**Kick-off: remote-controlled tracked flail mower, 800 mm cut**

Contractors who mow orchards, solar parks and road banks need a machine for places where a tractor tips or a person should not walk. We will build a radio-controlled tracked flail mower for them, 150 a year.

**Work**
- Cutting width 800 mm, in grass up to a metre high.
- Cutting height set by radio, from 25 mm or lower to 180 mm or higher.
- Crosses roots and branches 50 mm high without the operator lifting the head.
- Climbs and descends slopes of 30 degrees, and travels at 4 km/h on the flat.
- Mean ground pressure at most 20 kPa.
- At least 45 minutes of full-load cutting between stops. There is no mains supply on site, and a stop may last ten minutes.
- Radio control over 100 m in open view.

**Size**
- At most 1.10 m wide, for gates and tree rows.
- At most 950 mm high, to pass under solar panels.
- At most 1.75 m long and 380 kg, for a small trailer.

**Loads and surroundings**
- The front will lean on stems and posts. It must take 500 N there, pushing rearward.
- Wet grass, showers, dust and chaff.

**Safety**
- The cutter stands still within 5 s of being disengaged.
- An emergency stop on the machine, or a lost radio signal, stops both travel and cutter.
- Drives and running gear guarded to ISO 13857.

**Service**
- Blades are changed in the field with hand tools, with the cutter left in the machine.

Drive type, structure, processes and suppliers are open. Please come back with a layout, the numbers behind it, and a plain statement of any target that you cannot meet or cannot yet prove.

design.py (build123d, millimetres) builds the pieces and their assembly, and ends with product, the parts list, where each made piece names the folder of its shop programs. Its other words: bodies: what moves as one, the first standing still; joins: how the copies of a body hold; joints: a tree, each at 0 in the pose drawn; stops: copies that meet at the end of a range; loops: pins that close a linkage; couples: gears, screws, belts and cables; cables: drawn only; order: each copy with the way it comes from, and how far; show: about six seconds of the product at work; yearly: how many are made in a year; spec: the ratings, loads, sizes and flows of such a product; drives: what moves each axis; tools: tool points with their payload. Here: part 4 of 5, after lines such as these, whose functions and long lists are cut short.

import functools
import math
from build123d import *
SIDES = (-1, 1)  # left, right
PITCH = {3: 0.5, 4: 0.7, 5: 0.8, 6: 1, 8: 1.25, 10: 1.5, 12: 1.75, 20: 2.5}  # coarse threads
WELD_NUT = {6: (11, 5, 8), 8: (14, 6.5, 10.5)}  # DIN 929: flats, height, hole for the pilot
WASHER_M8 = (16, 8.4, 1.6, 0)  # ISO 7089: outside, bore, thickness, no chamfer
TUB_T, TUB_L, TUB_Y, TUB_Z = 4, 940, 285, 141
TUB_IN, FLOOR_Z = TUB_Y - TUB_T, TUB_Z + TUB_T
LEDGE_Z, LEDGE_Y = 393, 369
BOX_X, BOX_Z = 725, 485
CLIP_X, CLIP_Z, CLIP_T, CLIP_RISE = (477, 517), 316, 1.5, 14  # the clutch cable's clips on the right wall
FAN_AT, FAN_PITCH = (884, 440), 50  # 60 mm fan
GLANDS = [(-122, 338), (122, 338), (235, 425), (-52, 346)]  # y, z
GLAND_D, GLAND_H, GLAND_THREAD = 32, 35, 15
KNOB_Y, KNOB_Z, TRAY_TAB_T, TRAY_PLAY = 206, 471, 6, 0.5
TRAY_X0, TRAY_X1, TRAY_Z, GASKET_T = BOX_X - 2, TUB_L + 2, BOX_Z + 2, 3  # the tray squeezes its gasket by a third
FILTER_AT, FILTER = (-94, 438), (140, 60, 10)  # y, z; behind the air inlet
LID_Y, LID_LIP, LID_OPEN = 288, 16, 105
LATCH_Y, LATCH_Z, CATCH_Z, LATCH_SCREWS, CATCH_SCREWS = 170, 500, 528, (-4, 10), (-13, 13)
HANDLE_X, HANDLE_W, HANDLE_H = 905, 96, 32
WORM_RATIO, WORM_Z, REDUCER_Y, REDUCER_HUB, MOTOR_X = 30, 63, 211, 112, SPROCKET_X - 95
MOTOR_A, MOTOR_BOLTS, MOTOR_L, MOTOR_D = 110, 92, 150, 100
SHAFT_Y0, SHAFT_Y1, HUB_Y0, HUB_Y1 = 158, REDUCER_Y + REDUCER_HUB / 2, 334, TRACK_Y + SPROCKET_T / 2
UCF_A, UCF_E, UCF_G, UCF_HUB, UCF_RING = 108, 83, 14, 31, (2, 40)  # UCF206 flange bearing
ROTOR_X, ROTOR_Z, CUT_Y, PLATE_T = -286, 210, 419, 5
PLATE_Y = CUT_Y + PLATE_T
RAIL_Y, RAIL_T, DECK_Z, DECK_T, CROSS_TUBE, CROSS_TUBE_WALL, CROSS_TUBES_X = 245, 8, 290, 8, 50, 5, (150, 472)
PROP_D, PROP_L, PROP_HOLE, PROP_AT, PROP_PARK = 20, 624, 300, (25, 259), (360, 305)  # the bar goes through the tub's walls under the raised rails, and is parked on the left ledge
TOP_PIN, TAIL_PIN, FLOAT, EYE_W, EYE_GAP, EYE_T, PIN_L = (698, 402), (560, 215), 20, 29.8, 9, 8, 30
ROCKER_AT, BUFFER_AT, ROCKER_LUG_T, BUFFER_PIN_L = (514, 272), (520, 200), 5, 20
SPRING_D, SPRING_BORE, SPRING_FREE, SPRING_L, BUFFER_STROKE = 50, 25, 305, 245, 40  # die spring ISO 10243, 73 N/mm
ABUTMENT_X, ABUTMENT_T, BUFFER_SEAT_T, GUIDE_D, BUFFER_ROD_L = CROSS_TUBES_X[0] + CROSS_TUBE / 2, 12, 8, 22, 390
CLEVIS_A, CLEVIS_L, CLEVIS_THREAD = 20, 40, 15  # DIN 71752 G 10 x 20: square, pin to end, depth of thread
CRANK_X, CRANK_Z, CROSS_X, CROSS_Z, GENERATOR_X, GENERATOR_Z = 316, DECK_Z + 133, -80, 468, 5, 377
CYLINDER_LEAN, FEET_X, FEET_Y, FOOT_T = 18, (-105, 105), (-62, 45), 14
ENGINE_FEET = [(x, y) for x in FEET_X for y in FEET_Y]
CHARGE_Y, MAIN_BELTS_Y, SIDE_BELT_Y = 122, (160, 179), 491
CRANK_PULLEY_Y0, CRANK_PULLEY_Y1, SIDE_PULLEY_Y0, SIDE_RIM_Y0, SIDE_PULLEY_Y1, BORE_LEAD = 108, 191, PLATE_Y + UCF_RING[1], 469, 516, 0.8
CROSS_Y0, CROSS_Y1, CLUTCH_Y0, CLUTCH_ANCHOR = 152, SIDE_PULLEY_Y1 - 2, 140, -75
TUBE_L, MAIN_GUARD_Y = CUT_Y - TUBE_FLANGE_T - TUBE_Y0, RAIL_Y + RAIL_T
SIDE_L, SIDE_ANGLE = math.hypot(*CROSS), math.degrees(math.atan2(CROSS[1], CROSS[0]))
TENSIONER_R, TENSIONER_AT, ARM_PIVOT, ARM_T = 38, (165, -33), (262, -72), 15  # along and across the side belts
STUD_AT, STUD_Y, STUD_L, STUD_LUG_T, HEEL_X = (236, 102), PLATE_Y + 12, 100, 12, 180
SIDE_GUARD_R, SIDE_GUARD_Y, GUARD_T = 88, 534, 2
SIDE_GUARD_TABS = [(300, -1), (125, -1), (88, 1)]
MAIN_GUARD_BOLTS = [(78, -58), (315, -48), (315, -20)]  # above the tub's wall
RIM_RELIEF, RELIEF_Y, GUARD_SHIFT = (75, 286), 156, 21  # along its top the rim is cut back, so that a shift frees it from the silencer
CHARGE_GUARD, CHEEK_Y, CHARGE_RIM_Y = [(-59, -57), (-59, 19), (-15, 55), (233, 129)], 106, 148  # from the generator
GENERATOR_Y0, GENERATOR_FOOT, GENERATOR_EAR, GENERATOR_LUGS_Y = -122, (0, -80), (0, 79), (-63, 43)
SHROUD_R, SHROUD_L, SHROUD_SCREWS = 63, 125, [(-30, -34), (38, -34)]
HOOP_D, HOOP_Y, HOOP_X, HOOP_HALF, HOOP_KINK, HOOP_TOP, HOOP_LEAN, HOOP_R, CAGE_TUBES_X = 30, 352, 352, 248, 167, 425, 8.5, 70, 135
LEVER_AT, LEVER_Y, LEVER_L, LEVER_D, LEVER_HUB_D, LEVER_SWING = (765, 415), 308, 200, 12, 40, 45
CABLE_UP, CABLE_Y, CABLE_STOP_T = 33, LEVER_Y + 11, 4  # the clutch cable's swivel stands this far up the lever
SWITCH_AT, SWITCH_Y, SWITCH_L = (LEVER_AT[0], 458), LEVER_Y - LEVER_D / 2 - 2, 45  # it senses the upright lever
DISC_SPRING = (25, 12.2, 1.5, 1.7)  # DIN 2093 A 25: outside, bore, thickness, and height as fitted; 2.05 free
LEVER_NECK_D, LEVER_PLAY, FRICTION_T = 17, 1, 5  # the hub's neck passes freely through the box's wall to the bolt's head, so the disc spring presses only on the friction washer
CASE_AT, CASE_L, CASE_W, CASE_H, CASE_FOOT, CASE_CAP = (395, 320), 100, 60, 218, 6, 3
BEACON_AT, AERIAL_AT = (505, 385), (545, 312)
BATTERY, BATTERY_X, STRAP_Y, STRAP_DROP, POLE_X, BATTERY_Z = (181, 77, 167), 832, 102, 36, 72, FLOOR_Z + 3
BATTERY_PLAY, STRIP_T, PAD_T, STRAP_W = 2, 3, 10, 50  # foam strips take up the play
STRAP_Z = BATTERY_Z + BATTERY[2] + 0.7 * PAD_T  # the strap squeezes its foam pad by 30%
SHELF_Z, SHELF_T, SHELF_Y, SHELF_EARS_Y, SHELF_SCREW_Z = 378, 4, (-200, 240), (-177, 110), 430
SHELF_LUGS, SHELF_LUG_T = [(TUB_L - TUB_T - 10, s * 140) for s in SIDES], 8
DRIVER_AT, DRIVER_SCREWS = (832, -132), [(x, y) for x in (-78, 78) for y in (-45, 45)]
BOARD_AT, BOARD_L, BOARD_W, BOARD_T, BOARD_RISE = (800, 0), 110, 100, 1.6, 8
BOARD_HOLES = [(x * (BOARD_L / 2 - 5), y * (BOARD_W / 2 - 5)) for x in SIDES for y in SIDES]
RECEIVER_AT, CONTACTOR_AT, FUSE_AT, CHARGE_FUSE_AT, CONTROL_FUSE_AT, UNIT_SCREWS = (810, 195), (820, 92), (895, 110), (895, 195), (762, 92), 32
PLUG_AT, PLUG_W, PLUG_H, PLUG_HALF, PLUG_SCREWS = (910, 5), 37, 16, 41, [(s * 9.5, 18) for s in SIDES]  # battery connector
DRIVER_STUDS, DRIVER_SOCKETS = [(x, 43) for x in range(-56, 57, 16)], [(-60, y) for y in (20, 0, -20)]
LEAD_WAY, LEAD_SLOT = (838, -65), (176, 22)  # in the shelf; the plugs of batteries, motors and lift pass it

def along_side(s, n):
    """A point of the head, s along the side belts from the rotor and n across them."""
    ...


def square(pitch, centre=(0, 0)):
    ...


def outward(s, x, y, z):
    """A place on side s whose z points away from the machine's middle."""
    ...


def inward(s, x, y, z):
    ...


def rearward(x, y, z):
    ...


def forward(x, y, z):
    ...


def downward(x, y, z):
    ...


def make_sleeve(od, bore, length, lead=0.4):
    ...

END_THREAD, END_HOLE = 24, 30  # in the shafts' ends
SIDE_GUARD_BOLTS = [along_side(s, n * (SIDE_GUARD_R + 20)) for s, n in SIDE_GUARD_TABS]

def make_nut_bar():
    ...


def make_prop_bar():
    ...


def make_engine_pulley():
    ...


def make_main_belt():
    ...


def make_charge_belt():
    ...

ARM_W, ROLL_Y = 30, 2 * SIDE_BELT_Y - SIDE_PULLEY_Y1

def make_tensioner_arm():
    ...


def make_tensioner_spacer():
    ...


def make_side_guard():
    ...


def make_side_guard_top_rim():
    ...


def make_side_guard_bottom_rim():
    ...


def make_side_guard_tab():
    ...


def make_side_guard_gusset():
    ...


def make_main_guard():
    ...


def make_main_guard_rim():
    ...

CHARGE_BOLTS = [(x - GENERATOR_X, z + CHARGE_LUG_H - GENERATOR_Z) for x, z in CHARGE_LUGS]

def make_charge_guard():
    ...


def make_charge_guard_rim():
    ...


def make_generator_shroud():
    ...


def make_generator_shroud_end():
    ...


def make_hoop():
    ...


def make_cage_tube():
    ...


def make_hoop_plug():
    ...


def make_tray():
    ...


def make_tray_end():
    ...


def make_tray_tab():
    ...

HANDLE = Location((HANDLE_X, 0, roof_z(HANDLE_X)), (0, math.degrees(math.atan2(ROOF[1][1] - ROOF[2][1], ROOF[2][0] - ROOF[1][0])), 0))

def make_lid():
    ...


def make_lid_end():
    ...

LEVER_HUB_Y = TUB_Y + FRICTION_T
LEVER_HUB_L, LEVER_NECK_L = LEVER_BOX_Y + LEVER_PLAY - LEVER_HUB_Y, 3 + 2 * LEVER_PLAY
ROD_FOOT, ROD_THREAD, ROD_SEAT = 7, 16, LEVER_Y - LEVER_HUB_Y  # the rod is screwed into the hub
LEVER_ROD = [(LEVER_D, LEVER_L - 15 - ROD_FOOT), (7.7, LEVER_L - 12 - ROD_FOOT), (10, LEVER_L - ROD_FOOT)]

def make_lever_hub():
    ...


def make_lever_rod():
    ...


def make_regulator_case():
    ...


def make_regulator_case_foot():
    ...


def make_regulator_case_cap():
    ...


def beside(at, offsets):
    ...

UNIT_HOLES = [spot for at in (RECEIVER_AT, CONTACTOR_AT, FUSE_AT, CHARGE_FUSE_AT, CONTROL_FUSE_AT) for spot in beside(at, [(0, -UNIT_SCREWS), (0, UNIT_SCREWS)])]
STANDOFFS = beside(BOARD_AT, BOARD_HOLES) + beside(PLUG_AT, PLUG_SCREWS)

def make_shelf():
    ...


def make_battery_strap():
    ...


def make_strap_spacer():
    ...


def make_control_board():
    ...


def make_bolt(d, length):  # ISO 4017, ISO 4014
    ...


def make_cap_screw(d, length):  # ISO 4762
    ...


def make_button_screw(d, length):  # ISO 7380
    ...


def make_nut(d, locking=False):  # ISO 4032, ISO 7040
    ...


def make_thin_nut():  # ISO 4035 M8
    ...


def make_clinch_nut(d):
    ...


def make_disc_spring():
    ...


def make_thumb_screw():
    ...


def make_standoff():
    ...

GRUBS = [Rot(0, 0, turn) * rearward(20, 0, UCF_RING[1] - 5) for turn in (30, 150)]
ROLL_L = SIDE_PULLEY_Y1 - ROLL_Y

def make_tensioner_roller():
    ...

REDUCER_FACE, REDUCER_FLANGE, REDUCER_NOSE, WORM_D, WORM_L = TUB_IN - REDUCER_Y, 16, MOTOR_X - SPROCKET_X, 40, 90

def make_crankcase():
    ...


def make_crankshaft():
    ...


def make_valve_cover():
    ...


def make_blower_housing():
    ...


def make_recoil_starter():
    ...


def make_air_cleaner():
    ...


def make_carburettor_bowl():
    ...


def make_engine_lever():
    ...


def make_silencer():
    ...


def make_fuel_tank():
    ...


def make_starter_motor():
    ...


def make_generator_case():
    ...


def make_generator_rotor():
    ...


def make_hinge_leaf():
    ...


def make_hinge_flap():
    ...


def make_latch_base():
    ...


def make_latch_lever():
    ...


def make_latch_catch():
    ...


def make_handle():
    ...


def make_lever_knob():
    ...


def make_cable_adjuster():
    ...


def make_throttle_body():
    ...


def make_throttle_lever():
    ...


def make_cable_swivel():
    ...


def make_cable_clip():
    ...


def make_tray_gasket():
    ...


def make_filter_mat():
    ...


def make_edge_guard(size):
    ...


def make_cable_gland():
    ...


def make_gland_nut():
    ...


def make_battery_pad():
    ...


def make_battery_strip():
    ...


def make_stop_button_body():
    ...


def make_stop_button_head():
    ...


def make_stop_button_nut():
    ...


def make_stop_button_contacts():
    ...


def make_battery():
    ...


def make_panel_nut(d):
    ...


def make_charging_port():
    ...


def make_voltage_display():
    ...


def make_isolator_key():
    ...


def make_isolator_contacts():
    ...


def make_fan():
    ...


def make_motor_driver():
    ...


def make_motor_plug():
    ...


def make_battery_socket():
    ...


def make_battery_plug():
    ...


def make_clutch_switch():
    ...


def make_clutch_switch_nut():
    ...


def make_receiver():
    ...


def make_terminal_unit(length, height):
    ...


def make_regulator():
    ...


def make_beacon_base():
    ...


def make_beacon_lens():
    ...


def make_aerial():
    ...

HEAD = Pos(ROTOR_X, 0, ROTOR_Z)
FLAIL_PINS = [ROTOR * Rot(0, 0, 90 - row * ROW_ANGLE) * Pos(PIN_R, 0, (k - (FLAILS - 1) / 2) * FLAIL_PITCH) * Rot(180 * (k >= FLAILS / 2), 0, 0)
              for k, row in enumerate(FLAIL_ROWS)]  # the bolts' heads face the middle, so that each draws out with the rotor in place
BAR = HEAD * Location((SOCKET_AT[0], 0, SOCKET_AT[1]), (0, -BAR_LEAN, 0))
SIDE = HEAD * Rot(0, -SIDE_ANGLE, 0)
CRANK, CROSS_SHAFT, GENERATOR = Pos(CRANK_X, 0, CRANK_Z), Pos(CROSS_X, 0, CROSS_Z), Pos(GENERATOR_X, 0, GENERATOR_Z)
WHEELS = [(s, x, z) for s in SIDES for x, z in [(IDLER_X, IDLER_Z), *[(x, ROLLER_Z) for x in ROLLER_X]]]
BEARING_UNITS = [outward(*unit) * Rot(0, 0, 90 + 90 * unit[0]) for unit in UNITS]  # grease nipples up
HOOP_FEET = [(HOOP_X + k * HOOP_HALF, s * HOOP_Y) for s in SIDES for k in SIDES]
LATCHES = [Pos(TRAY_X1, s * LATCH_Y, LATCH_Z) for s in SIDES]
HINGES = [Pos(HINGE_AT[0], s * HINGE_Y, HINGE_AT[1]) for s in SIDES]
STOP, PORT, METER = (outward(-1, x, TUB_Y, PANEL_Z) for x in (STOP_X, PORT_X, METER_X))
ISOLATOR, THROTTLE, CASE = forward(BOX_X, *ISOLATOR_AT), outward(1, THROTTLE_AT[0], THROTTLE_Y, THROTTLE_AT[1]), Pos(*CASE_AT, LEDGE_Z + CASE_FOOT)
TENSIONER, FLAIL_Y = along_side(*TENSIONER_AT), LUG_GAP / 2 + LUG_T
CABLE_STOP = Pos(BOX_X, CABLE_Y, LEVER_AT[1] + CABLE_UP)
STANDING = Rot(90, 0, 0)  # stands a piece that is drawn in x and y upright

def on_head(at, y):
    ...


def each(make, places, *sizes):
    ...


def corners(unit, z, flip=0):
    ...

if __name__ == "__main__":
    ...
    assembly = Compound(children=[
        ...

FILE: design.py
        HEAD * Pos(TENSIONER[0], PLATE_Y, TENSIONER[1]) * make_tensioner_arm(),  # Tensioner arm-1
        inward(1, ROTOR_X + along_side(*ARM_PIVOT)[0], CUT_Y, ROTOR_Z + along_side(*ARM_PIVOT)[1]) * make_bolt(12, 40),  # Tensioner pivot-1
        on_head(along_side(*ARM_PIVOT), PLATE_Y + ARM_T) * make_nut(12, True),  # Tensioner pivot nut-1
        on_head(TENSIONER, PLATE_Y + ARM_T) * make_tensioner_spacer(),  # Tensioner spacer-1
        on_head(TENSIONER, ROLL_Y) * make_tensioner_roller(),  # Tensioner roller-1
        on_head(TENSIONER, ROLL_Y) * make_sleeve(20, 12.1, ROLL_L, 0),  # Tensioner roller core-1
        on_head(TENSIONER, SIDE_PULLEY_Y1) * make_bolt(12, 90),  # Tensioner axle-1
        HEAD * rearward(HEEL_X + STUD_L, STUD_Y, STUD_AT[1]) * make_bolt(12, STUD_L),  # Tensioner stud-1
        HEAD * rearward(STUD_AT[0] + STUD_LUG_T, STUD_Y, STUD_AT[1]) * make_nut(12),  # Tensioner stud nut-1
        SIDE * Pos(0, SIDE_GUARD_Y, 0) * make_side_guard(),  # Side guard-1
        SIDE * Pos(0, PLATE_Y, 0) * make_side_guard_top_rim(),  # Side guard top rim-1
        SIDE * Pos(0, PLATE_Y, 0) * make_side_guard_bottom_rim(),  # Side guard bottom rim-1
        *each(make_side_guard_tab, ears := [on_head(at, PLATE_Y) * Rot(0, 0, -SIDE_ANGLE - 90 * n) for at, (_, n) in zip(SIDE_GUARD_BOLTS, SIDE_GUARD_TABS)]),  # Side guard tab
        ears[-1] * Pos(0, 15, 0) * make_side_guard_gusset(),  # Side guard gusset-1
        *each(make_bolt, [on_head(at, PLATE_Y + 3) for at in SIDE_GUARD_BOLTS], 8, 16),  # Side guard bolt
        *each(make_bolt, [outward(1, CROSS_X + x, MAIN_GUARD_Y + GUARD_T, CROSS_Z + z) for x, z in MAIN_GUARD_BOLTS], 8, 10),  # Main guard bolt
        CROSS_SHAFT * Pos(0, MAIN_GUARD_Y + GUARD_T, 0) * make_main_guard(),  # Main guard-1
        CROSS_SHAFT * Pos(0, MAIN_GUARD_Y, 0) * make_main_guard_rim(),  # Main guard rim-1
        GENERATOR * make_generator_case(),  # Generator case-1
        outward(1, GENERATOR_X, 0, GENERATOR_Z) * make_generator_rotor(),  # Generator rotor-1
        GENERATOR * outward(-1, GENERATOR_FOOT[0], 3 - GENERATOR_LUGS_Y[0], GENERATOR_FOOT[1]) * make_bolt(10, 130),  # Generator pivot-1
        GENERATOR * outward(1, GENERATOR_FOOT[0], GENERATOR_LUGS_Y[1] + 3, GENERATOR_FOOT[1]) * make_nut(10, True),  # Generator pivot nut-1
        GENERATOR * inward(1, GENERATOR_EAR[0], 7, GENERATOR_EAR[1]) * make_sleeve(*WASHER_M8),  # Generator lock washer-1
        GENERATOR * inward(1, GENERATOR_EAR[0], 7 - WASHER_M8[2], GENERATOR_EAR[1]) * make_bolt(8, 20),  # Generator lock bolt-1
        GENERATOR * Pos(0, GENERATOR_Y0, 0) * make_generator_shroud(),  # Generator shroud-1
        GENERATOR * Pos(0, GENERATOR_Y0, 0) * make_generator_shroud_end(),  # Generator shroud end-1
        *each(make_cap_screw, [GENERATOR * inward(1, x, GENERATOR_Y0 - GUARD_T, z) for x, z in SHROUD_SCREWS], 6, 12),  # Shroud screw
        GENERATOR * Pos(0, CHEEK_Y, 0) * make_charge_guard(),  # Charge guard-1
        GENERATOR * Pos(0, CHEEK_Y, 0) * make_charge_guard_rim(),  # Charge guard rim-1
        *each(make_bolt, [GENERATOR * outward(1, x, CHEEK_Y + GUARD_T, z) for x, z in CHARGE_BOLTS], 8, 10),  # Charge guard bolt
        CRANK * make_crankcase(),  # Crankcase-1
        outward(1, CRANK_X, 0, CRANK_Z) * make_crankshaft(),  # Crankshaft-1
        CRANK * make_valve_cover(),  # Valve cover-1
        CRANK * make_blower_housing(),  # Blower housing-1
        CRANK * make_recoil_starter(),  # Recoil starter-1
        CRANK * make_air_cleaner(),  # Air cleaner-1
        CRANK * make_carburettor_bowl(),  # Carburettor bowl-1
        *each(make_engine_lever, [CRANK * Pos(-207, -206, z) for z in (120, 140)]),  # Engine lever
        CRANK * make_silencer(),  # Silencer-1
        CRANK * make_fuel_tank(),  # Fuel tank-1
        CRANK * make_starter_motor(),  # Starter motor-1
        *each(make_bolt, [Pos(CRANK_X + x, y, DECK_Z + FOOT_T) for x, y in ENGINE_FEET], 10, 35),  # Engine bolt
        *each(make_nut_bar, [Pos(CRANK_X + x, 0, DECK_Z - DECK_T) for x in FEET_X]),  # Nut bar
        outward(1, CRANK_X, CRANK_PULLEY_Y0, CRANK_Z) * make_engine_pulley(),  # Engine pulley-1
        *each(make_main_belt, [Pos(0, y, 0) * STANDING for y in MAIN_BELTS_Y]),  # Main belt
        Pos(0, CHARGE_Y, 0) * STANDING * make_charge_belt(),  # Charge belt-1
        *each(make_hoop, [Pos(HOOP_X, s * HOOP_Y, LEDGE_Z) for s in SIDES]),  # Hoop
        *each(make_cage_tube, [rearward(HOOP_X + k * CAGE_TUBES_X, 0, LEDGE_Z + HOOP_TOP) * Rot(0, 0, 90) for k in SIDES]),  # Cage tube
        *each(make_hoop_plug, [Pos(x, y, LEDGE_Z) for x, y in HOOP_FEET]),  # Hoop plug
        *each(make_bolt, [downward(x, y, LEDGE_Z - TUB_T) for x, y in HOOP_FEET], 10, 20),  # Cage bolt
        outward(1, LEVER_AT[0], LEVER_HUB_Y, LEVER_AT[1]) * make_lever_hub(),  # Lever hub-1
        Pos(LEVER_AT[0], LEVER_Y, LEVER_AT[1] + ROD_FOOT) * make_lever_rod(),  # Lever rod-1
        Pos(LEVER_AT[0], LEVER_Y, LEVER_AT[1] + LEVER_L - 15) * make_lever_knob(),  # Lever knob-1
        outward(1, LEVER_AT[0], TUB_Y, LEVER_AT[1]) * make_sleeve(28, 12.5, FRICTION_T, 0),  # Friction washer-1
        outward(1, LEVER_AT[0], LEVER_HUB_Y + LEVER_HUB_L, LEVER_AT[1]) * make_bolt(12, 80),  # Lever bolt-1
        inward(1, LEVER_AT[0], TUB_IN, LEVER_AT[1]) * make_disc_spring(),  # Lever spring-1
        inward(1, LEVER_AT[0], TUB_IN - DISC_SPRING[3], LEVER_AT[1]) * make_nut(12, True),  # Lever nut-1
        outward(1, LEVER_AT[0], LEVER_Y + LEVER_D / 2, LEVER_AT[1] + CABLE_UP) * make_cable_swivel(),  # Cable swivel-1
        outward(1, SWITCH_AT[0], SWITCH_Y, SWITCH_AT[1]) * make_clutch_switch(),  # Clutch switch-1
        *each(make_clutch_switch_nut, [inward(1, SWITCH_AT[0], TUB_IN, SWITCH_AT[1]), outward(1, SWITCH_AT[0], TUB_Y, SWITCH_AT[1])]),  # Clutch switch nut
        *each(make_cable_clip, [Pos(x, TUB_IN, CLIP_Z) for x in CLIP_X]),  # Cable clip
        *each(make_bolt, [inward(1, x, TUB_IN - CLIP_T, CLIP_Z) for x in CLIP_X], 8, 16),  # Clip bolt
        *each(make_nut, [outward(1, x, TUB_Y, CLIP_Z) for x in CLIP_X], 8),  # Clip nut
        CABLE_STOP * forward(-19, 0, 0) * make_cable_adjuster(),  # Cable adjuster-1
        *each(make_thin_nut, [CABLE_STOP * forward(0, 0, 0), CABLE_STOP * rearward(CABLE_STOP_T, 0, 0)]),  # Cable adjuster nut
        THROTTLE * make_throttle_body(),  # Throttle body-1
        THROTTLE * make_throttle_lever(),  # Throttle lever-1
        THROTTLE * downward(0, 0, -3) * make_bolt(6, 10),  # Throttle bolt-1
        *each(make_battery, [Pos(BATTERY_X, s * BATTERY[1] / 2, BATTERY_Z) for s in SIDES]),  # Battery
        Pos(BATTERY_X, 0, STRAP_Z) * make_battery_strap(),  # Battery strap-1
        Pos(BATTERY_X, 0, STRAP_Z) * make_battery_pad(),  # Battery pad-1
        *each(make_battery_strip, [Pos(BATTERY_X, 0, z) * Rot(0, 0, turn) * forward(half + BATTERY_PLAY, 0, 0)
                                   for z, half, turns in ((BATTERY_Z + 19, BATTERY[0] / 2, (0, 180)), (STRAP_Z - 17, BATTERY[1], (90, 270))) for turn in turns]),  # Battery strip
        *each(make_strap_spacer, [Pos(BATTERY_X, s * STRAP_Y, FLOOR_Z) for s in SIDES]),  # Strap spacer
        *each(make_bolt, [Pos(BATTERY_X, s * STRAP_Y, STRAP_Z - STRAP_DROP + 3) for s in SIDES], 8, 160),  # Strap bolt
        *each(make_nut, [downward(BATTERY_X, s * STRAP_Y, TUB_Z) for s in SIDES], 8, True),  # Strap nut
        Location() * make_shelf(),  # Shelf-1
        *each(make_clinch_nut, [rearward(BOX_X + TUB_T + SHELF_T, y, SHELF_SCREW_Z) for y in SHELF_EARS_Y], 6),  # Shelf nut
        *each(make_button_screw, [*[forward(BOX_X, y, SHELF_SCREW_Z) for y in SHELF_EARS_Y], *[Pos(x, y, SHELF_Z) for x, y in SHELF_LUGS]], 6, 12),  # Shelf screw
        Pos(*DRIVER_AT, SHELF_Z) * make_motor_driver(),  # Motor driver-1

        *each(make_motor_plug, [Pos(x, y, SHELF_Z + 36) for x, y in beside(DRIVER_AT, DRIVER_STUDS[1:5:3])]),  # Motor plug
        Pos(*RECEIVER_AT, SHELF_Z) * make_receiver(),  # Receiver-1
        Pos(*CONTACTOR_AT, SHELF_Z) * make_terminal_unit(50, 56),  # Contactor-1
        Pos(*FUSE_AT, SHELF_Z) * make_terminal_unit(70, 24),  # Main fuse-1
        Pos(*CHARGE_FUSE_AT, SHELF_Z) * make_terminal_unit(70, 24),  # Charge fuse-1
        Pos(*CONTROL_FUSE_AT, SHELF_Z) * make_terminal_unit(36, 20),  # Control fuse-1
        *each(make_cap_screw, [Pos(x, y, SHELF_Z + 4) for x, y in beside(DRIVER_AT, DRIVER_SCREWS) + UNIT_HOLES], 4, 8),  # Unit screw
        *each(make_standoff, [Pos(x, y, SHELF_Z) for x, y in STANDOFFS]),  # Standoff
        Pos(*PLUG_AT, SHELF_Z + BOARD_RISE) * make_battery_socket(),  # Battery socket-1
        Pos(*PLUG_AT, SHELF_Z + BOARD_RISE) * make_battery_plug(),  # Battery plug-1
        *each(make_cap_screw, [Pos(x, y, SHELF_Z + BOARD_RISE + PLUG_H) for x, y in beside(PLUG_AT, PLUG_SCREWS)], 3, 20),  # Socket screw
        Pos(*BOARD_AT, SHELF_Z + BOARD_RISE) * make_control_board(),  # Control board-1
        *each(make_cap_screw, [Pos(x, y, SHELF_Z + BOARD_RISE + BOARD_T) for x, y in beside(BOARD_AT, BOARD_HOLES)], 3, 6),  # Board screw
        STOP * make_stop_button_body(),  # Stop button body-1
        STOP * make_stop_button_head(),  # Stop button head-1
        STOP * Pos(0, 0, 2 - TUB_T) * make_stop_button_nut(),  # Stop button nut-1
        STOP * make_stop_button_contacts(),  # Stop button contacts-1
        PORT * make_charging_port(),  # Charging port-1
        PORT * make_panel_nut(19),  # Charging port nut-1
        METER * make_voltage_display(),  # Voltage display-1
        METER * make_panel_nut(28),  # Voltage display nut-1
        ISOLATOR * make_isolator_key(),  # Isolator key-1
        ISOLATOR * make_panel_nut(22),  # Isolator nut-1
        ISOLATOR * make_isolator_contacts(),  # Isolator contacts-1
        inward(1, FAN_AT[0], TUB_IN, FAN_AT[1]) * make_fan(),  # Fan-1
        *each(make_button_screw, [outward(1, x, TUB_Y, z) for x, z in square(FAN_PITCH, FAN_AT)], 4, 35),  # Fan screw
        *each(make_nut, [inward(1, x, TUB_IN - 25, z) for x, z in square(FAN_PITCH, FAN_AT)], 4, True),  # Fan nut
        *each(make_cable_gland, [forward(BOX_X, y, z) for y, z in GLANDS]),  # Cable gland
        *each(make_gland_nut, [rearward(BOX_X + TUB_T, y, z) for y, z in GLANDS]),  # Gland nut
        Pos(*LEAD_WAY, SHELF_Z - SHELF_T) * make_edge_guard(LEAD_SLOT),  # Long edge guard-1
        Pos(BOX_X + TUB_T, *FILTER_AT) * make_filter_mat(),  # Filter mat-1
        CASE * make_regulator_case(),  # Regulator case-1
        CASE * Pos(0, 0, -CASE_FOOT) * make_regulator_case_foot(),  # Regulator case foot-1
        CASE * Pos(0, 0, CASE_H) * make_regulator_case_cap(),  # Regulator case cap-1
        CASE * make_regulator(),  # Regulator-1
        *each(make_button_screw, [CASE * outward(1, 0, CASE_W / 2, z) for z in (60, 140)], 5, 10),  # Regulator screw
        Pos(*BEACON_AT, LEDGE_Z) * make_beacon_base(),  # Beacon base-1
        Pos(*BEACON_AT, LEDGE_Z) * make_beacon_lens(),  # Beacon lens-1
        *each(make_bolt, [downward(x + s * 30, y, LEDGE_Z - TUB_T) for x, y in (CASE_AT, BEACON_AT) for s in SIDES], 6, 12),  # Ledge bolt
        Pos(*AERIAL_AT, LEDGE_Z) * make_aerial(),  # Aerial-1
        Location() * make_tray(),  # Tray-1
        *each(make_tray_end, [Pos(0, s * (TUB_Y + 1), 0) for s in SIDES]),  # Tray end
        *each(make_tray_tab, [Pos(x, s * KNOB_Y, KNOB_Z) for x in (BOX_X + TUB_T, TUB_L - TUB_T - TRAY_PLAY - TRAY_TAB_T) for s in SIDES]),  # Tray tab
        Pos(0, 0, TRAY_Z) * make_tray_gasket(),  # Tray gasket-1
        *each(make_thumb_screw, [*[forward(BOX_X, s * KNOB_Y, KNOB_Z) for s in SIDES], *[rearward(TUB_L, s * KNOB_Y, KNOB_Z) for s in SIDES], *[downward(PROP_PARK[0] + s * PROP_HOLE, -PROP_PARK[1], LEDGE_Z - TUB_T) for s in SIDES]]),  # Thumb screw
        rearward(PROP_PARK[0] - PROP_L / 2, -PROP_PARK[1], LEDGE_Z + PROP_D / 2) * Rot(0, 0, 90) * make_prop_bar(),  # Prop bar-1
        Location() * make_lid(),  # Lid-1
        *each(make_lid_end, [Pos(0, s * (LID_Y + 1), 0) for s in SIDES]),  # Lid end
        *each(make_hinge_leaf, HINGES),  # Hinge leaf
        *each(make_hinge_flap, HINGES),  # Hinge flap
        HANDLE * Pos(0, 0, 2) * make_handle(),  # Handle-1
        *each(make_button_screw, [HANDLE * downward(0, s * HANDLE_W / 2, 0) for s in SIDES], 4, 10),  # Handle screw
        *each(make_latch_base, LATCHES),  # Latch base
        *each(make_latch_lever, LATCHES),  # Latch lever
        *each(make_latch_catch, LATCHES),  # Latch catch
        *each(make_button_screw, [latch * rearward(2, 0, z) for latch in LATCHES for z in LATCH_SCREWS], 3, 6),  # Latch screw
        *each(make_clinch_nut, [latch * forward(-2, 0, z) for latch in LATCHES for z in LATCH_SCREWS], 3),  # Latch nut
        *each(make_button_screw, [latch * rearward(4.5, y, CATCH_Z - LATCH_Z) for latch in LATCHES for y in CATCH_SCREWS], 3, 6),  # Catch screw
        *each(make_clinch_nut, [latch * forward(1, y, CATCH_Z - LATCH_Z) for latch in LATCHES for y in CATCH_SCREWS], 3),  # Catch nut
    ])


# ---------------------------------------------------------------- product
RED, BLACK, ZINC, PLASTIC = "#d9201a paint", "#1b1d20 paint", "#c8a955 zinc steel", "black plastic"
S235, S355, TURNED = "mild steel S235", "structural steel S355", "free-cutting steel 11SMnPb30"
UP, DOWN, FRONT, REAR, LEFT, RIGHT = [0, 0, 1], [0, 0, -1], [-1, 0, 0], [1, 0, 0], [0, -1, 0], [0, 1, 0]
OUT, IN, NAMES = (LEFT, RIGHT), (RIGHT, LEFT), ("left", "right")


def made(material, finish, *names):
    return {name: {"folder": name.lower().replace(" ", "_"), "material": material, "finish": finish} for name in names}


def standard(size, *names, finish=ZINC):
    return {name: {"bought": size, "finish": finish} for name in names}


def unit(sold_as, *parts):
    """The parts of one bought unit: name, material, finish, grams and threads."""
    return {name: {"bought": sold_as, "material": material, "finish": finish, "grams": grams, **({"threads": threads} if threads else {})} for name, material, finish, grams, *threads in parts}


def thread(d, start, end, male=False, pitch=None):
    return {"male": male, "d": d, "pitch": pitch or PITCH[d], "from": list(start), "to": list(end)}


def panel_threads(d, depth):
    return thread(d, (0, 0, -depth), (0, 0, -0.5), True, 1.5), thread(d, (0, 0, -TUB_T - 5), (0, 0, -TUB_T), False, 1.5)


def reducer_threads(s):
    return [*[thread(10, (x, s * (REDUCER_FACE - REDUCER_FLANGE), z), (x, s * REDUCER_FACE, z)) for x, z in square(UCF_E)], *[thread(8, (REDUCER_NOSE, y, z), (REDUCER_NOSE + 12, y, z)) for y, z in square(MOTOR_BOLTS, (0, WORM_Z))]]


def rubber(sold_as, name, grams):
    return unit(sold_as, (name, "rubber", "black rubber", grams))


def special_bolt(d, length, threaded, kind, name, grams):
    return unit(f"hexagon bolt M{d}x{length}, 8.8, {kind}", (name, "steel 8.8", ZINC, grams, thread(d, (0, 0, -length), (0, 0, threaded - length), True)))


def shoulder_screw(length, name, grams):
    return unit(f"shoulder screw 10 x {length}, M8, ISO 7379, 12.9", (name, "alloy steel 12.9", "blackened steel", grams, thread(8, (0, 0, -13), (0, 0, -2.8), True)))


def weld_nuts(d, grams, *names):
    return unit(f"hexagon weld nut DIN 929 M{d}, unplated", *[(name, S235, RED, grams, thread(d, (0, 0, -0.8), (0, 0, WELD_NUT[d][1]))) for name in names])


PIECES = {
    **made(S235, RED, "Bulkhead", "Bulkhead brace", "Shelf lug", "Rear wall", "Left ledge", "Right ledge", "Tail lug", "Beam gusset", "Fork arm", "Fork rib", "Pivot doubler", "Lift canopy", "Lever box", "Cable stop", "Throttle bracket", "Battery tray",
           "Hood", "Left side plate", "Right side plate", "Front lip", "Rear beam", "Bar socket", "Stud lug", "Cradle tube", "Engine deck", "Pivot boss", "Shaft bracket", "Generator lug", "Generator strap",
           "Guard post", "Charge guard lug", "Shaft tube", "Shaft tube flange", "Tensioner arm", "Tray", "Tray end", "Tray tab", "Lid", "Lid end"),
    **made(S355, RED, "Tub", "Track beam", "Adjuster lug", "Fork bridge", "Cradle rail", "Tail lever", "Rocker lug", "Buffer abutment", "Lift tab"),
    **made(S235, BLACK, "Name plate", "Slot plate", "Skid tab", "Skid tail tab", "Hood cover", "Hood cover end", "Push bar", "Push rail", "Side guard", "Side guard top rim", "Side guard bottom rim", "Side guard tab", "Main guard", "Main guard rim",
           "Side guard gusset", "Charge guard", "Charge guard rim", "Buffer seat", "Buffer guide", "Rotor web", "Balance weight",
           "Generator shroud", "Generator shroud end", "Hoop", "Cage tube", "Hoop plug", "Regulator case", "Regulator case foot", "Regulator case cap", "Battery strap", "Rotor tube"),
    **made("wear steel 450 HB", BLACK, "Sprocket"),
    **made(S355, BLACK, "Skid", "Sprocket hub", "Flail lug", "Rotor cap", "Idle stub", "Drive stub"),
    **made(S235, "zinc steel", "Shelf", "End washer", "Sprocket washer", "Strap spacer", "Nut bar"),
    **made(TURNED, "zinc steel", "Wheel spacer", "Inner roller spacer", "Outer roller spacer", "Inner idler spacer", "Outer idler spacer", "Tensioner spacer", "Lever hub"),
    **made("steel C45", "zinc steel", "Lever rod", "Prop bar"),
    **made("steel C45", "blackened steel", "Drive shaft", "Cross shaft", "Pivot sleeve", "Flail bush"),
    **made("alloy steel 42CrMo4", BLACK, "Blade"),
    **made("cast iron", BLACK, "Roller", "Idler"),
    **made("aluminium 6061-T6", "grey anodised aluminium", "Engine pulley", "Cross pulley", "Rotor pulley"),
    **made("foam", "black rubber", "Motor collar"),
    **made("FR4", "green", "Control board"),
    **standard("ISO4017 M6x10", "Throttle bolt"), **standard("ISO4017 M6x12", "Ledge bolt"), **standard("ISO4017 M8x10", "Main guard bolt", "Charge guard bolt"), **standard("ISO4017 M8x16", "Side guard bolt", "Clip bolt"),
    **standard("ISO4017 M8x20", "Clutch bolt", "Generator lock bolt"), **standard("ISO4017 M8x160", "Strap bolt"), **standard("ISO4017 M8x30", "Clamp bolt"),
    **standard("ISO4017 M10x20", "Cage bolt", "Canopy bolt"), **standard("ISO4017 M10x35", "Reducer bolt"), **standard("ISO4017 M10x40", "Bearing bolt"),
    **standard("ISO4017 M10x130", "Generator pivot"), **standard("ISO4017 M12x30", "Skid bolt"), **standard("ISO4017 M12x40", "Tensioner pivot"),
    **standard("ISO4017 M12x40", "Flail bolt", finish="blackened steel"), **standard("ISO4017 M12x90", "Tensioner axle"), **standard("ISO4017 M12x100", "Tensioner stud"),
    **standard("ISO4017 M16x160", "Adjuster bolt", finish="zinc steel"), **standard("ISO4017 M20x80", "Pivot bolt"),
    **special_bolt(8, 25, 25, "with locking patch", "End bolt", 14), **special_bolt(10, 35, 35, "with locking patch", "Engine bolt", 30), **special_bolt(12, 25, 25, "with locking patch", "Sprocket bolt", 36),
    **special_bolt(12, 80, 30, "with plain shank, ISO 4014", "Lever bolt", 85), **special_bolt(20, 180, 52, "with plain shank, ISO 4014", "Axle bolt", 500),
    **shoulder_screw(PIN_L, "Actuator pin", 33), **shoulder_screw(BUFFER_PIN_L, "Buffer pin", 27), **standard(f"ROD M10x{BUFFER_ROD_L}", "Buffer rod"),
    **unit("clevis G 10 x 20, M10, DIN 71752", ("Buffer clevis", "steel", "zinc steel", 72, thread(10, (0, 0, CLEVIS_A), (0, 0, CLEVIS_L)))),
    **unit(f"die spring ISO 10243, heavy, {SPRING_D} x {SPRING_BORE}, free length {SPRING_FREE}, 73 N/mm", ("Buffer spring", "spring steel", "#b0261c paint", 1700)),
    **unit("disc spring 25 x 12.2 x 1.5, free height 2.05, 2500 N as fitted", ("Lever spring", "spring steel 51CrV4", "blackened steel", 4.4)),
    **unit("shim ring 20 x 28 x 1, steel, DIN 988", ("Axle shim", "steel", "steel", 2.4)),
    **standard("ISO4032 M8", "Clamp nut", "Clip nut"), **standard("ISO4035 M8", "Cable adjuster nut"), **standard("ISO4032 M10", "Buffer nut"), **standard("ISO4032 M12", "Tensioner stud nut"), **standard("ISO4032 M16", "Adjuster nut", finish="zinc steel"),
    **standard("ISO10511 M4", "Fan nut"), **standard("ISO7040 M8", "Strap nut", "Actuator pin nut", "Buffer pin nut"), **standard("ISO7040 M10", "Bearing nut", "Generator pivot nut", "Buffer lock nut", "Canopy nut"),
    **standard("ISO7040 M12", "Skid nut", "Tensioner pivot nut", "Lever nut"), **standard("ISO7040 M12", "Flail nut", finish="blackened steel"), **standard("ISO7040 M20", "Axle nut", "Pivot nut"),
    **weld_nuts(6, 3, "Cover nut"), **weld_nuts(8, 6, "Socket nut", "Guard nut"), **standard("CLINCH M3", "Latch nut", "Catch nut", finish="zinc steel"), **standard("CLINCH M6", "Shelf nut", finish="zinc steel"),
    **standard("ISO7089 M8", "Actuator pin washer", "Buffer pin washer", "Generator lock washer"), **standard("ISO7089 M10", "Reducer washer", "Bearing washer", "Buffer washer"),
    **standard("ISO7089 M12", "Skid washer"), **standard("ISO7089 M20", "Pivot washer"),
    **standard("ISO4762 M3x6", "Board screw"), **standard("ISO4762 M3x20", "Socket screw"), **standard("ISO4762 M4x8", "Unit screw"), **standard("ISO4762 M6x10", "Cover screw", finish="blackened steel"), **standard("ISO4762 M6x12", "Shroud screw", finish="blackened steel"),
    **standard("ISO4762 M8x25", "Motor screw"), **standard("ISO4026 M6x5", "Grub screw", finish="blackened steel"),
    **standard("ISO7380 M3x6", "Latch screw", "Catch screw", finish="zinc steel"), **standard("ISO7380 M4x10", "Handle screw"), **standard("ISO7380 M4x35", "Fan screw", finish="zinc steel"),
    **standard("ISO7380 M4x6", "Name plate screw", finish="zinc steel"), **standard("ISO7380 M5x10", "Regulator screw"), **standard("ISO7380 M6x12", "Shelf screw"),
    **unit("sealed ball bearing 6204-2RS, 20 x 47 x 14", ("Wheel bearing outer ring", "bearing steel 100Cr6", "steel", 74), ("Wheel bearing inner ring", "bearing steel 100Cr6", "steel", 32)),
    **unit("parallel key 8 x 7 x 40", ("Long key", "steel C45", "steel", 17)), **unit("parallel key 8 x 7 x 32", ("Short key", "steel C45", "steel", 13)),
    **unit("flanged bearing unit UCF206, sealed, shaft 30, bolts 83 apart", ("Flange bearing", "cast iron", "#33363a paint", 960),
           ("Flange bearing ring", "bearing steel 100Cr6", "steel", 140, *[thread(6, (grub * Pos(0, 0, -5)).position, grub.position) for grub in GRUBS])),
    **unit("snap-in end cap for UCF206", ("Bearing cap", "PP", PLASTIC, 22)),
    **unit("self-lubricating flanged bronze bush 30 x 36 x 33", ("Pivot bush", "phosphor bronze", "bronze", 105)),
    **unit("flat idler roller 76 x 46 with two sealed bearings, bore 12", ("Tensioner roller", "steel", "blackened steel", 570), ("Tensioner roller core", "steel", "steel", 80)),
    **unit("rubber track 150 x 60 x 35 with steel cord and iron cores", ("Track", "rubber", "black rubber", 12500)),
    **unit("worm gearbox size 63, 30:1 reducer, oil bath, hollow output 25, output flange", ("Left reducer case", "cast aluminium", BLACK, 3500, *reducer_threads(-1)), ("Right reducer case", "cast aluminium", BLACK, 3500, *reducer_threads(1)),
           ("Reducer wheel", "phosphor bronze", "bronze", 1750), ("Reducer worm", "case-hardening steel 16MnCr5", "steel", 800)),
    **unit("brushless traction motor 24 V 650 W, 4.1 N m to 1500 rpm, field-weakened to 4200 rpm, with Hall sensors and spring brake 5 N m", ("Motor case", "aluminium", BLACK, 1000), ("Motor stator", "electrical steel and copper", "copper", 2400),
           ("Motor rotor", "steel", "steel", 1400), ("Motor brake", "steel", BLACK, 900)),
    **unit("electric linear actuator 24 V, 6000 N, 8000 N static, 5 mm/s, stroke 50, self-locking, adjustable end switches, IP66", ("Actuator housing", "aluminium", BLACK, 1350), ("Actuator rod", "stainless steel", "chrome", 450)),
    **unit("single-cylinder petrol engine 459 cc, 11.8 kW at 3600 rpm, with starter motor 24 V, 6 L tank, shaft 25", ("Crankcase", "cast aluminium", "#2c2d2f paint", 15500),
           ("Crankshaft", "forged steel", "steel", 9000, thread(8, (0, 0, CRANK_PULLEY_Y1 - 3 - END_HOLE), (0, 0, CRANK_PULLEY_Y1 - 3))), ("Valve cover", "cast aluminium", "#6f675c paint", 300),
           ("Blower housing", "steel", "#232427 paint", 1100), ("Recoil starter", "steel", "#2e3033 paint", 900), ("Air cleaner", "PP", "#303236 plastic", 700), ("Carburettor bowl", "steel", "zinc steel", 100),
           ("Engine lever", "steel", "zinc steel", 25), ("Silencer", "steel", "#1c1d20 paint", 2400), ("Fuel tank", "steel", "#26272a paint", 1900), ("Starter motor", "steel", BLACK, 2000)),
    **unit("permanent-magnet generator 28 V 1.5 kW with A pulley 72", ("Generator case", "cast aluminium", "#55534e paint", 4600, thread(8, (GENERATOR_EAR[0], 13, GENERATOR_EAR[1]), (GENERATOR_EAR[0], 25, GENERATOR_EAR[1])),
                                                                     *[thread(6, (x, GENERATOR_Y0, z), (x, GENERATOR_Y0 + 14, z)) for x, z in SHROUD_SCREWS]), ("Generator rotor", "steel", "steel", 3000)),
    **unit("blade brake clutch, cable-engaged and spring-released, 60 N m, brake 10 N m, 2 SPB grooves, pitch 120, bore 25", ("Clutch pulley", "steel", "blackened steel", 2000), ("Clutch hub", "steel", "blackened steel", 1200),
           ("Clutch cover", "aluminium", "aluminium", 200), ("Clutch arm", "steel", "zinc steel", 330),
           ("Clutch ramp", "cast aluminium", BLACK, 380, thread(8, (0, RAIL_Y - 12, CLUTCH_ANCHOR), (0, RAIL_Y, CLUTCH_ANCHOR)))),
    **rubber("cogged wedge belt XPB, 16 x 13, datum length 1160", "Main belt", 215), **rubber("ribbed belt 10 PK 1060, 35.6 wide", "Side belt", 210), **rubber("cogged V-belt AX, 13 x 8, inside length 880", "Charge belt", 95),
    **unit("taper knob with brass insert M10", ("Lever knob", "bakelite", PLASTIC, 30, thread(10, (0, 0, 0), (0, 0, 18)))),
    **unit(f"friction washer 12.5 x 28 x {FRICTION_T}", ("Friction washer", "phenolic laminate", "brown", 3)),
    **unit("cable adjuster M8x30", ("Cable adjuster", "brass", "nickel", 9, thread(8, (0, 0, -30), (0, 0, 0), True))),
    **unit("swivel cable clamp with stud M6", ("Cable swivel", "steel", "zinc steel", 6, thread(6, (0, 0, -7), (0, 0, 0), True))), **unit("P-clip 5 for M8", ("Cable clip", "steel", "zinc steel", 5)),
    **unit("friction throttle lever with Bowden cable and brass insert M6", ("Throttle body", "PA6", PLASTIC, 25, thread(6, (0, 0, 0), (0, 0, 9))), ("Throttle lever", "PA6", PLASTIC, 20)),
    **unit("knurled thumb screw M6x12", ("Thumb screw", "steel", PLASTIC, 9, thread(6, (0, 0, -12), (0, 0, 0), True))),
    **unit("hexagon standoff M3x8, male and female", ("Standoff", "brass", "brass", 2, thread(3, (0, 0, -5), (0, 0, 0), True), thread(3, (0, 0, 2), (0, 0, BOARD_RISE)))),
    **unit("weld-on stop hinge 40, opens 105 degrees", ("Hinge leaf", "mild steel S235", RED, 55), ("Hinge flap", "mild steel S235", RED, 10)),
    **unit("snap-over hasp latch 45 with catch", ("Latch base", "steel", "zinc steel", 9), ("Latch lever", "steel", "zinc steel", 8)),
    **unit("catch for hasp latch 45", ("Latch catch", "steel", "zinc steel", 6)),
    **unit("bow handle 96, M4", ("Handle", "steel", "chrome", 55, *[thread(4, (0, s * HANDLE_W / 2, 0), (0, s * HANDLE_W / 2, 10)) for s in SIDES])),
    **unit("cable gland M32 x 1.5 with multi-hole seal and lock nut, nylon, IP68", ("Cable gland", "PA6", PLASTIC, 32, thread(GLAND_D, (0, 0, -GLAND_THREAD), (0, 0, -0.5), True, 1.5)),
           ("Gland nut", "PA6", PLASTIC, 6, thread(GLAND_D, (0, 0, 0), (0, 0, 7), False, 1.5))),
    **rubber("grommet strip for 4 mm sheet, 380 long", "Long edge guard", 7),
    **unit("self-adhesive filter mat 140 x 60 x 10", ("Filter mat", "foam", "black rubber", 3)), **unit("self-adhesive EPDM foam tape 4 x 3, 1560 long", ("Tray gasket", "foam", "black rubber", 3)),
    **unit("self-adhesive EPDM foam pad 140 x 50 x 10", ("Battery pad", "foam", "black rubber", 10)), **unit("self-adhesive EPDM foam strip 50 x 20 x 3", ("Battery strip", "foam", "black rubber", 1)),
    **unit("sealed lead-acid battery 12 V 20 Ah", ("Battery", "ABS", PLASTIC, 6000)),
    **unit("dual brushless motor driver 24 V, 2 x 40 A from the battery, 2 x 100 A phase peak, with field weakening, brake outputs and two keyed motor plugs, potted, IP65",
           ("Motor driver", "aluminium", "aluminium", 900), ("Motor plug", "PA6", "yellow plastic", 15)),
    **unit("battery connector, 2 poles, keyed, 120 A with 16 mm2, socket and plug", ("Battery socket", "PC", "red plastic", 35), ("Battery plug", "PC", "red plastic", 35)),
    **unit("inductive proximity switch M12 x 1, 10 to 30 V, PNP NO, 200 mA, range 4, IP67, with two nuts", ("Clutch switch", "brass", "nickel", 25, thread(12, (0, 0, -SWITCH_L), (0, 0, 0), True, 1)),
           ("Clutch switch nut", "brass", "nickel", 4, thread(12, (0, 0, 0), (0, 0, 4), False, 1))),
    **unit("radio receiver 2.4 GHz, 6 channels, 5 V, fail-safe", ("Receiver", "ABS", PLASTIC, 25)),
    **unit("contactor 24 V 150 A", ("Contactor", "PA6-GF30", PLASTIC, 350)), **unit("slow fuse 100 A in a covered holder", ("Main fuse", "PA6-GF30", PLASTIC, 90)),
    **unit("slow fuse 70 A in a covered holder", ("Charge fuse", "PA6-GF30", PLASTIC, 90)), **unit("fuse 15 A in a covered holder", ("Control fuse", "PA6-GF30", PLASTIC, 40)),
    **unit("emergency stop button 22 mm, 40 mm head, twist release, 2 NC", ("Stop button body", "PA6", "red plastic", 14, thread(22, (0, 0, -13), (0, 0, -0.5), True, 1.5)), ("Stop button head", "PA6", "red plastic", 14),
           ("Stop button nut", "PA6", "grey plastic", 4, thread(22, (0, 0, -8), (0, 0, -2), False, 1.5)), ("Stop button contacts", "PA6", "grey plastic", 28)),
    **unit("charging socket 19 mm, 2 poles, 7 A, with dust cap", ("Charging port", "PA6", PLASTIC, 20, panel_threads(19, 18)[0]), ("Charging port nut", "brass", "nickel", 6, panel_threads(19, 18)[1])),
    **unit("round panel voltmeter 8 to 48 V, 28 mm", ("Voltage display", "ABS", "#20242e plastic", 22, panel_threads(28, 20)[0]), ("Voltage display nut", "ABS", PLASTIC, 4, panel_threads(28, 20)[1])),
    **unit("battery isolator switch 24 V 200 A", ("Isolator key", "PA6", "red plastic", 30, panel_threads(22, 16)[0]), ("Isolator nut", "brass", "nickel", 7, panel_threads(22, 16)[1]), ("Isolator contacts", "PA6-GF30", PLASTIC, 110)),
    **unit("fan 60 x 25, 24 V 2 W", ("Fan", "PBT-GF30", PLASTIC, 60)),
    **unit("rectifier and charge regulator 28 V 60 A", ("Regulator", "aluminium", "aluminium", 550, *[thread(5, (0, CASE_W / 2 - 14, z), (0, CASE_W / 2 - 2, z)) for z in (60, 140)])),
    **unit("LED beacon 24 V 5 W, amber, with two brass inserts M6", ("Beacon base", "ABS", PLASTIC, 140, *[thread(6, (s * 30, 0, 0), (s * 30, 0, 12)) for s in SIDES]), ("Beacon lens", "PC", "#ffb400 plastic", 70)),
    **unit("whip aerial 2.4 GHz on a magnet foot", ("Aerial", "ABS", PLASTIC, 70)),
}
PIECES["Lever rod"]["threads"] = [thread(LEVER_D, (0, 0, 0), (0, 0, ROD_THREAD), True), thread(10, (0, 0, LEVER_ROD[1][1]), (0, 0, LEVER_ROD[2][1]), True),
                                  thread(6, *[(0, s * LEVER_D / 2, CABLE_UP - ROD_FOOT) for s in SIDES])]
PIECES["Lever hub"]["threads"] = [thread(LEVER_D, *[(0, y, ROD_SEAT) for y in (-LEVER_HUB_D / 2, -6)])]
PIECES["Stud lug"]["threads"] = [thread(12, (0, 0, 0), (STUD_LUG_T, 0, 0))]
PIECES["Prop bar"]["threads"] = [thread(6, (0, -PROP_D / 2, z), (0, PROP_D / 2, z)) for z in (PROP_L / 2 - PROP_HOLE, PROP_L / 2 + PROP_HOLE)]


def c(name, *numbers):
    """Copies of a piece; the first, if no number is given."""
    return [f"{name}-{n}" for n in numbers or (1,)]


def run(name, count, batch=0):
    """So many copies of a piece, from that batch."""
    return c(name, *range(batch * count + 1, (batch + 1) * count + 1))


def one(*names, n=1):
    return [f"{name}-{n}" for name in names]


def put(copies, way=None, travel=60, **more):
    return [{"put": copies, **({"from": list(way), "travel": travel} if way else {}), **more}]


def in_turn(copies, way, travel=60):
    return [step for copy in copies for step in put([copy], way, travel)]


def group(name, steps, way=None, travel=300, **more):
    return [{"group": name, "steps": steps}, *put([f"@{name}"], way, travel, **more)]


def copies_in(steps):
    return [copy for step in steps for copy in (copies_in(step["steps"]) if "group" in step else step["put"]) if copy[0] != "@"]


def joined(kind, first, *others):
    return [[first, other, kind] for copies in others for other in copies]


def way_of(place, way=UP):
    return [round(v, 4) for v in (place * Pos(*way)).position - place.position]


def bearing_unit(n, way=None, **more):
    return put(one("Flange bearing", "Flange bearing ring", n=n), way, 140, **more)


def grubs(n):
    return [step for k, grub in enumerate(GRUBS) for step in put(c("Grub screw", 2 * n - 1 + k), way_of(BEARING_UNITS[n - 1] * grub), 15)]


def shaft_end(n, way):
    return put(c("End washer", n), way, 20) + put(c("End bolt", n), way, 30)


def pinned(name, n):
    return put(c(name, n), RIGHT, 62) + put(c(f"{name} washer", n), LEFT, 25) + put(c(f"{name} nut", n), LEFT, 25)


def bearing_nuts(k, way):
    return put(run("Bearing washer", 4, k), way, 25) + put(run("Bearing nut", 4, k), way, 25)


def wheel(k):
    """Wheel k of the eight: its casting, and its two short spacers."""
    side, place = divmod(k, 4)
    n = 3 * side + place if place else side + 1
    return one("Roller", "Inner roller spacer", "Outer roller spacer", n=n) if place else one("Idler", "Inner idler spacer", "Outer idler spacer", n=n)


def wheel_steps(k):
    side = k // 4
    inner, outer = (one("Wheel bearing outer ring", "Wheel bearing inner ring", n=2 * k + n) for n in (1, 2))
    shims = c("Axle shim", k + 1) + ([] if k % 4 else c("Axle shim", len(WHEELS) + 2 * side + 1, len(WHEELS) + 2 * side + 2))
    steps = put(wheel(k)[:1]) + put(inner, IN[side], 30) + put(c("Wheel spacer", k + 1), OUT[side], 90) + put(outer, OUT[side], 30)
    return group(f"wheel {k + 1}", steps, DOWN, 200) + put(wheel(k)[1:], DOWN, 120) + put(shims, DOWN, 120) + put(c("Axle bolt", k + 1), OUT[side], 190) + put(c("Axle nut", k + 1), IN[side], 40)


def drive_steps(k):
    n, out, inside = k + 1, OUT[k], IN[k]
    return [*put([f"{NAMES[k].title()} reducer case-1", *one("Reducer wheel", "Reducer worm", n=n)], UP, 400),
            *group(f"{NAMES[k]} drive shaft", put(c("Drive shaft", n)) + put(c("Long key", n), REAR, 20), out, 250), *bearing_unit(n, out), *put(run("Reducer washer", 4, k), out, 20), *put(run("Reducer bolt", 4, k), out, 40), *shaft_end(n, inside), *grubs(n),
            *put(one("Motor case", "Motor stator", "Motor rotor", "Motor brake", n=n), path=[[-100, 0, 0], [0, -30 * SIDES[k], 0], [0, 0, 400]]), *put(run("Motor screw", 4, k), FRONT, 40), *put(c("Short key", n), REAR, 20),
            *[step for half, way in zip(run("Motor collar", 2, k), (1, -1)) for step in put([half], path=[[0, 0, 56 * way], [-220, 0, 0], [0, 0, 300]])],
            *group(f"{NAMES[k]} sprocket", put(c("Sprocket hub", n)) + put(c("Sprocket", n), out, 30), path=[[0, SIDES[k] * (HUB_Y1 - HUB_Y0), 0], [0, 0, 25], [0, SIDES[k] * 100, 0]])]


def running_gear_steps(k):
    nuts = run("Adjuster nut", 3, k)
    return [*group(f"{NAMES[k]} fork", put(c("Fork bridge", k + 1)) + put([*run("Fork arm", 2, k), *c("Fork rib", k + 1)], FRONT), DOWN, 200), *[step for w in range(4) for step in wheel_steps(4 * k + w)],
            *put(nuts[:2], UP, 30), *put(c("Adjuster bolt", k + 1), REAR, 170), *put(nuts[2:], FRONT, 90)]


CHASSIS = [
    *put(c("Tub")), *put(one("Bulkhead", "Rear wall"), UP, 360), *put(c("Left ledge"), LEFT, 100), *put(c("Right ledge"), RIGHT, 160), *put(run("Tail lug", 4), DOWN),
    *[step for k in (0, 1) for step in put(c("Track beam", k + 1), OUT[k], 160) + put([*run("Beam gusset", 3, k), *c("Adjuster lug", k + 1)], OUT[k], 160) + put(c("Pivot doubler", k + 1), IN[k], 30)],
    *put(c("Lift canopy"), FRONT), *put(c("Lift tab"), FRONT), *put(c("Lever box"), UP, 100), *put(c("Cable stop"), FRONT), *put(c("Throttle bracket"), RIGHT), *put(c("Battery tray"), UP, 360),
    *put(run("Bulkhead brace", 2), UP, 360), *put(run("Shelf lug", 2), UP, 130),
]
HEAD_FRAME = [
    *put(c("Hood")), *put(c("Front lip"), FRONT), *put(c("Rear beam"), REAR), *put(c("Left side plate"), LEFT), *put(c("Right side plate"), RIGHT), *put(c("Bar socket"), LEFT), *put(c("Bar socket", 2) + c("Stud lug"), RIGHT),
    *put(run("Socket nut", 4), way_of(BAR, REAR), 10), *put(run("Guard nut", 3), LEFT, 10), *put(run("Cover nut", 6), DOWN, 10),
    *put(run("Cradle rail", 2), REAR, 100), *put(run("Cradle tube", 2), UP, 100), *put(c("Engine deck"), UP), *put(run("Rocker lug", 2), REAR), *put(c("Buffer abutment"), DOWN, 110), *put(c("Pivot boss"), LEFT), *put(c("Pivot boss", 2), RIGHT),
    *put(c("Shaft bracket"), UP, 100), *put(run("Generator lug", 2), REAR), *put([*one("Generator strap", "Guard post"), *run("Charge guard lug", 2)], UP, 100),
]
SLEEVES = put(c("Pivot sleeve"), LEFT) + put(c("Pivot sleeve", 2), RIGHT)
BUSHES = put(c("Pivot bush"), LEFT) + put(c("Pivot bush", 2), RIGHT)
ROTOR_STEPS = [
    *put(c("Rotor tube")),
    *[step for k, pin in enumerate(FLAIL_PINS) for step in put(run("Flail lug", 2, k), way_of(pin, REAR), 30)],
    *[step for k, stub in enumerate(one("Idle stub", "Drive stub"))
      for step in group(f"{NAMES[k]} rotor end", put([stub]) + put(c("Rotor cap", k + 1), IN[k], 115) + put(c("Rotor web", k + 1), IN[k], 20), OUT[k], 115) + put(run("Balance weight", 2, k), OUT[k], 30)],
]  # the tube is straightened when its lugs are on; the journals are ground last, and the rotor is balanced with its flails to G 16
FLAIL_STEPS = [step for k, pin in enumerate(FLAIL_PINS) for step in
               group(f"flail {k + 1}", put(c("Flail bush", k + 1)) + put(c("Blade", 2 * k + 1), way_of(pin), 20) + put(c("Blade", 2 * k + 2), way_of(pin, DOWN), 20), way_of(pin, REAR), 50)
               + put(c("Flail bolt", k + 1), way_of(pin), 45) + put(c("Flail nut", k + 1), way_of(pin, DOWN), 20)]
BUFFER_STEPS = [
    *group("buffer", put(c("Buffer rod")) + in_turn(one("Buffer nut", n=2), REAR) + in_turn(one("Buffer nut", "Buffer clevis"), REAR, 30)
           + group("buffer guide", put(c("Buffer seat")) + put(c("Buffer guide"), FRONT), FRONT, 350) + put(c("Buffer spring"), FRONT, 350), REAR, 450),
    *in_turn(one("Buffer washer", "Buffer lock nut"), FRONT, 80), *put(c("Tail lever"), REAR), *pinned("Buffer pin", 1), *pinned("Buffer pin", 2),
]
MAIN_GUARD_STEPS = [  # it goes on and comes off in the finished machine
    *group("main guard", put(c("Main guard")) + put(c("Main guard rim"), LEFT), path=[[0, GUARD_SHIFT, 0], [-10, 0, 0], [0, 0, 268], [0, 50, 0], [-600, 0, 0]]), *put(run("Main guard bolt", 3), RIGHT, 20),
]
BAR_UP, BAR_BACK = way_of(BAR), way_of(BAR, REAR)


def bearing_bolts(k):
    """The rotor bearing's bolts come up inside the hood, beside the rotor's tube."""
    places = corners(BEARING_UNITS[2 + k], 0)
    return [step for copy, place in zip(run("Bearing bolt", 4, k), places)
            for step in put([copy], path=[[0, -42 * SIDES[k], 0], [math.copysign(16, place.position.X - ROTOR_X), 0, 0], [0, 0, -260]])]


HEAD_STEPS = [
    *HEAD_FRAME, *BUSHES, *group("rotor", ROTOR_STEPS + FLAIL_STEPS, DOWN, 330), *put(run("Slot plate", 2), DOWN, 220),
    *[step for k in (0, 1) for step in bearing_unit(3 + k, OUT[k]) + bearing_bolts(k) + bearing_nuts(k, OUT[k]) + grubs(3 + k)], *put(c("Bearing cap"), LEFT, 40),
    *[step for k in (0, 1) for step in group(f"{NAMES[k]} skid", put(c("Skid", k + 1)) + put(run("Skid tab", 2, k) + c("Skid tail tab", k + 1), OUT[k]), OUT[k], 100) + in_turn(run("Skid bolt", 3, k), IN[k], 56)
      + put(run("Skid washer", 3, k), OUT[k], 25) + put(run("Skid nut", 3, k), OUT[k], 25)],

    *group("hood cover", put(c("Hood cover")) + put(run("Hood cover end", 2), UP), FRONT, 200), *put(run("Cover screw", 6), UP, 15),
    *bearing_unit(5, path=[[0, 20, 0], [0, 0, 200]]), *put(run("Bearing bolt", 4, 2), LEFT, 45), *bearing_nuts(2, RIGHT),
    *group("shaft tube", put(c("Shaft tube flange")) + put(c("Shaft tube"), LEFT, 30), UP, 150), *bearing_unit(6, RIGHT), *put(run("Bearing bolt", 4, 3), LEFT, 45), *bearing_nuts(3, RIGHT),
    *put(c("Cross shaft"), RIGHT, 360), *grubs(5), *grubs(6), *put(c("Long key", 3, 4, 5), REAR, 20),
    *put(one("Clutch pulley", "Clutch hub", "Clutch cover", "Clutch arm", "Clutch ramp"), LEFT, 110), *put(c("Clutch bolt"), RIGHT, 25), *shaft_end(4, LEFT),
    *put(one("Rotor pulley", "Cross pulley"), RIGHT), *shaft_end(3, RIGHT), *shaft_end(5, RIGHT),
    *put(c("Tensioner arm"), RIGHT, 120), *put(c("Tensioner pivot"), path=[[0, -50, 0], [70, 0, 0], [0, 0, 300]]), *put(c("Tensioner pivot nut"), RIGHT, 25), *put(c("Tensioner spacer"), RIGHT), *put(one("Tensioner roller", "Tensioner roller core"), RIGHT),
    *put(c("Tensioner axle"), RIGHT, 95), *put(c("Side belt"), in_place="wound"), *group("tensioner stud", put(c("Tensioner stud")) + put(c("Tensioner stud nut"), FRONT), REAR),
    *group("side guard", put(c("Side guard")) + in_turn(one("Side guard top rim", "Side guard bottom rim"), LEFT) + put(run("Side guard tab", 3), LEFT) + put(c("Side guard gusset"), RIGHT, 120), RIGHT, 130), *put(run("Side guard bolt", 3), RIGHT, 20),
    *put(one("Generator case", "Generator rotor"), REAR, 100), *put(c("Generator pivot"), LEFT, 135), *put(c("Generator pivot nut"), RIGHT, 25), *put(c("Generator lock washer"), LEFT, 10), *put(c("Generator lock bolt"), LEFT, 25),
    *group("generator shroud", put(c("Generator shroud")) + put(c("Generator shroud end"), LEFT), LEFT, 140), *put(run("Shroud screw", 2), LEFT, 20),
    *group("charge guard", put(c("Charge guard")) + put(c("Charge guard rim"), RIGHT), UP, 300), *put(c("Charge guard bolt"), path=[[0, 40, 0], [350, 0, 0], [0, 0, 300]]), *put(c("Charge guard bolt", 2), RIGHT, 200),
    *put([*one("Crankcase", "Crankshaft", "Valve cover", "Blower housing", "Recoil starter", "Air cleaner", "Carburettor bowl", "Silencer", "Fuel tank", "Starter motor"), *run("Engine lever", 2)], UP, 400),
    *put(run("Nut bar", 2), DOWN, 120), *[step for bolt in run("Engine bolt", 2) for step in put([bolt], path=[[0, 0, 40], [-110, 0, 0], [0, -400, 0]])], *put(run("Engine bolt", 2, 1), UP, 40),
    *put(c("Long key", 6), REAR, 20), *put(c("Engine pulley"), RIGHT, 90), *shaft_end(6, RIGHT), *put([*run("Main belt", 2), *c("Charge belt")], in_place="wound"),
    *BUFFER_STEPS,
]
LID_STEPS = put(c("Lid")) + put(c("Lid end"), LEFT) + put(c("Lid end", 2), RIGHT) + put(c("Handle"), way_of(HANDLE), 20) + put(run("Handle screw", 2), way_of(HANDLE, DOWN), 12) + put(run("Catch nut", 4), FRONT, 10)
# Belts and tracks are endless, and are laid on with their adjusters backed off
# A track goes over idler and rollers while its sprocket is drawn off the shaft, which gives 130 of slack; the sprocket is then laid in it and pushed home
ORDER = [
    *CHASSIS, *put(c("Name plate"), REAR), *put(run("Name plate screw", 6), REAR, 10), *put(c("Canopy bolt"), DOWN, 25), *put(c("Canopy nut"), UP, 20),
    *drive_steps(0), *drive_steps(1), *put(run("Cable gland", len(GLANDS)), FRONT, 60), *put(run("Gland nut", len(GLANDS)), REAR, 15), *running_gear_steps(0), *running_gear_steps(1),
    *put(one("Actuator housing", "Actuator rod"), path=[[-90, 0, 0], [0, 0, 300]]), *pinned("Actuator pin", 1), *group("head and cradle", HEAD_STEPS + SLEEVES, FRONT, 650),
    *[step for k in (0, 1) for step in put(c("Pivot bolt", k + 1), OUT[k], 85) + [step for copy in one("Pivot washer", "Pivot nut", n=k + 1) for step in put([copy], path=[[0, -35 * SIDES[k], 0], [0, 0, -10], [150, 0, 0], [0, 0, 300]])]],
    *pinned("Actuator pin", 2), *put(run("Cable clip", 2), LEFT, 20), *put(run("Clip bolt", 2), path=[[0, -26, 0], [0, 0, 300]]), *put(run("Clip nut", 2), RIGHT, 15),
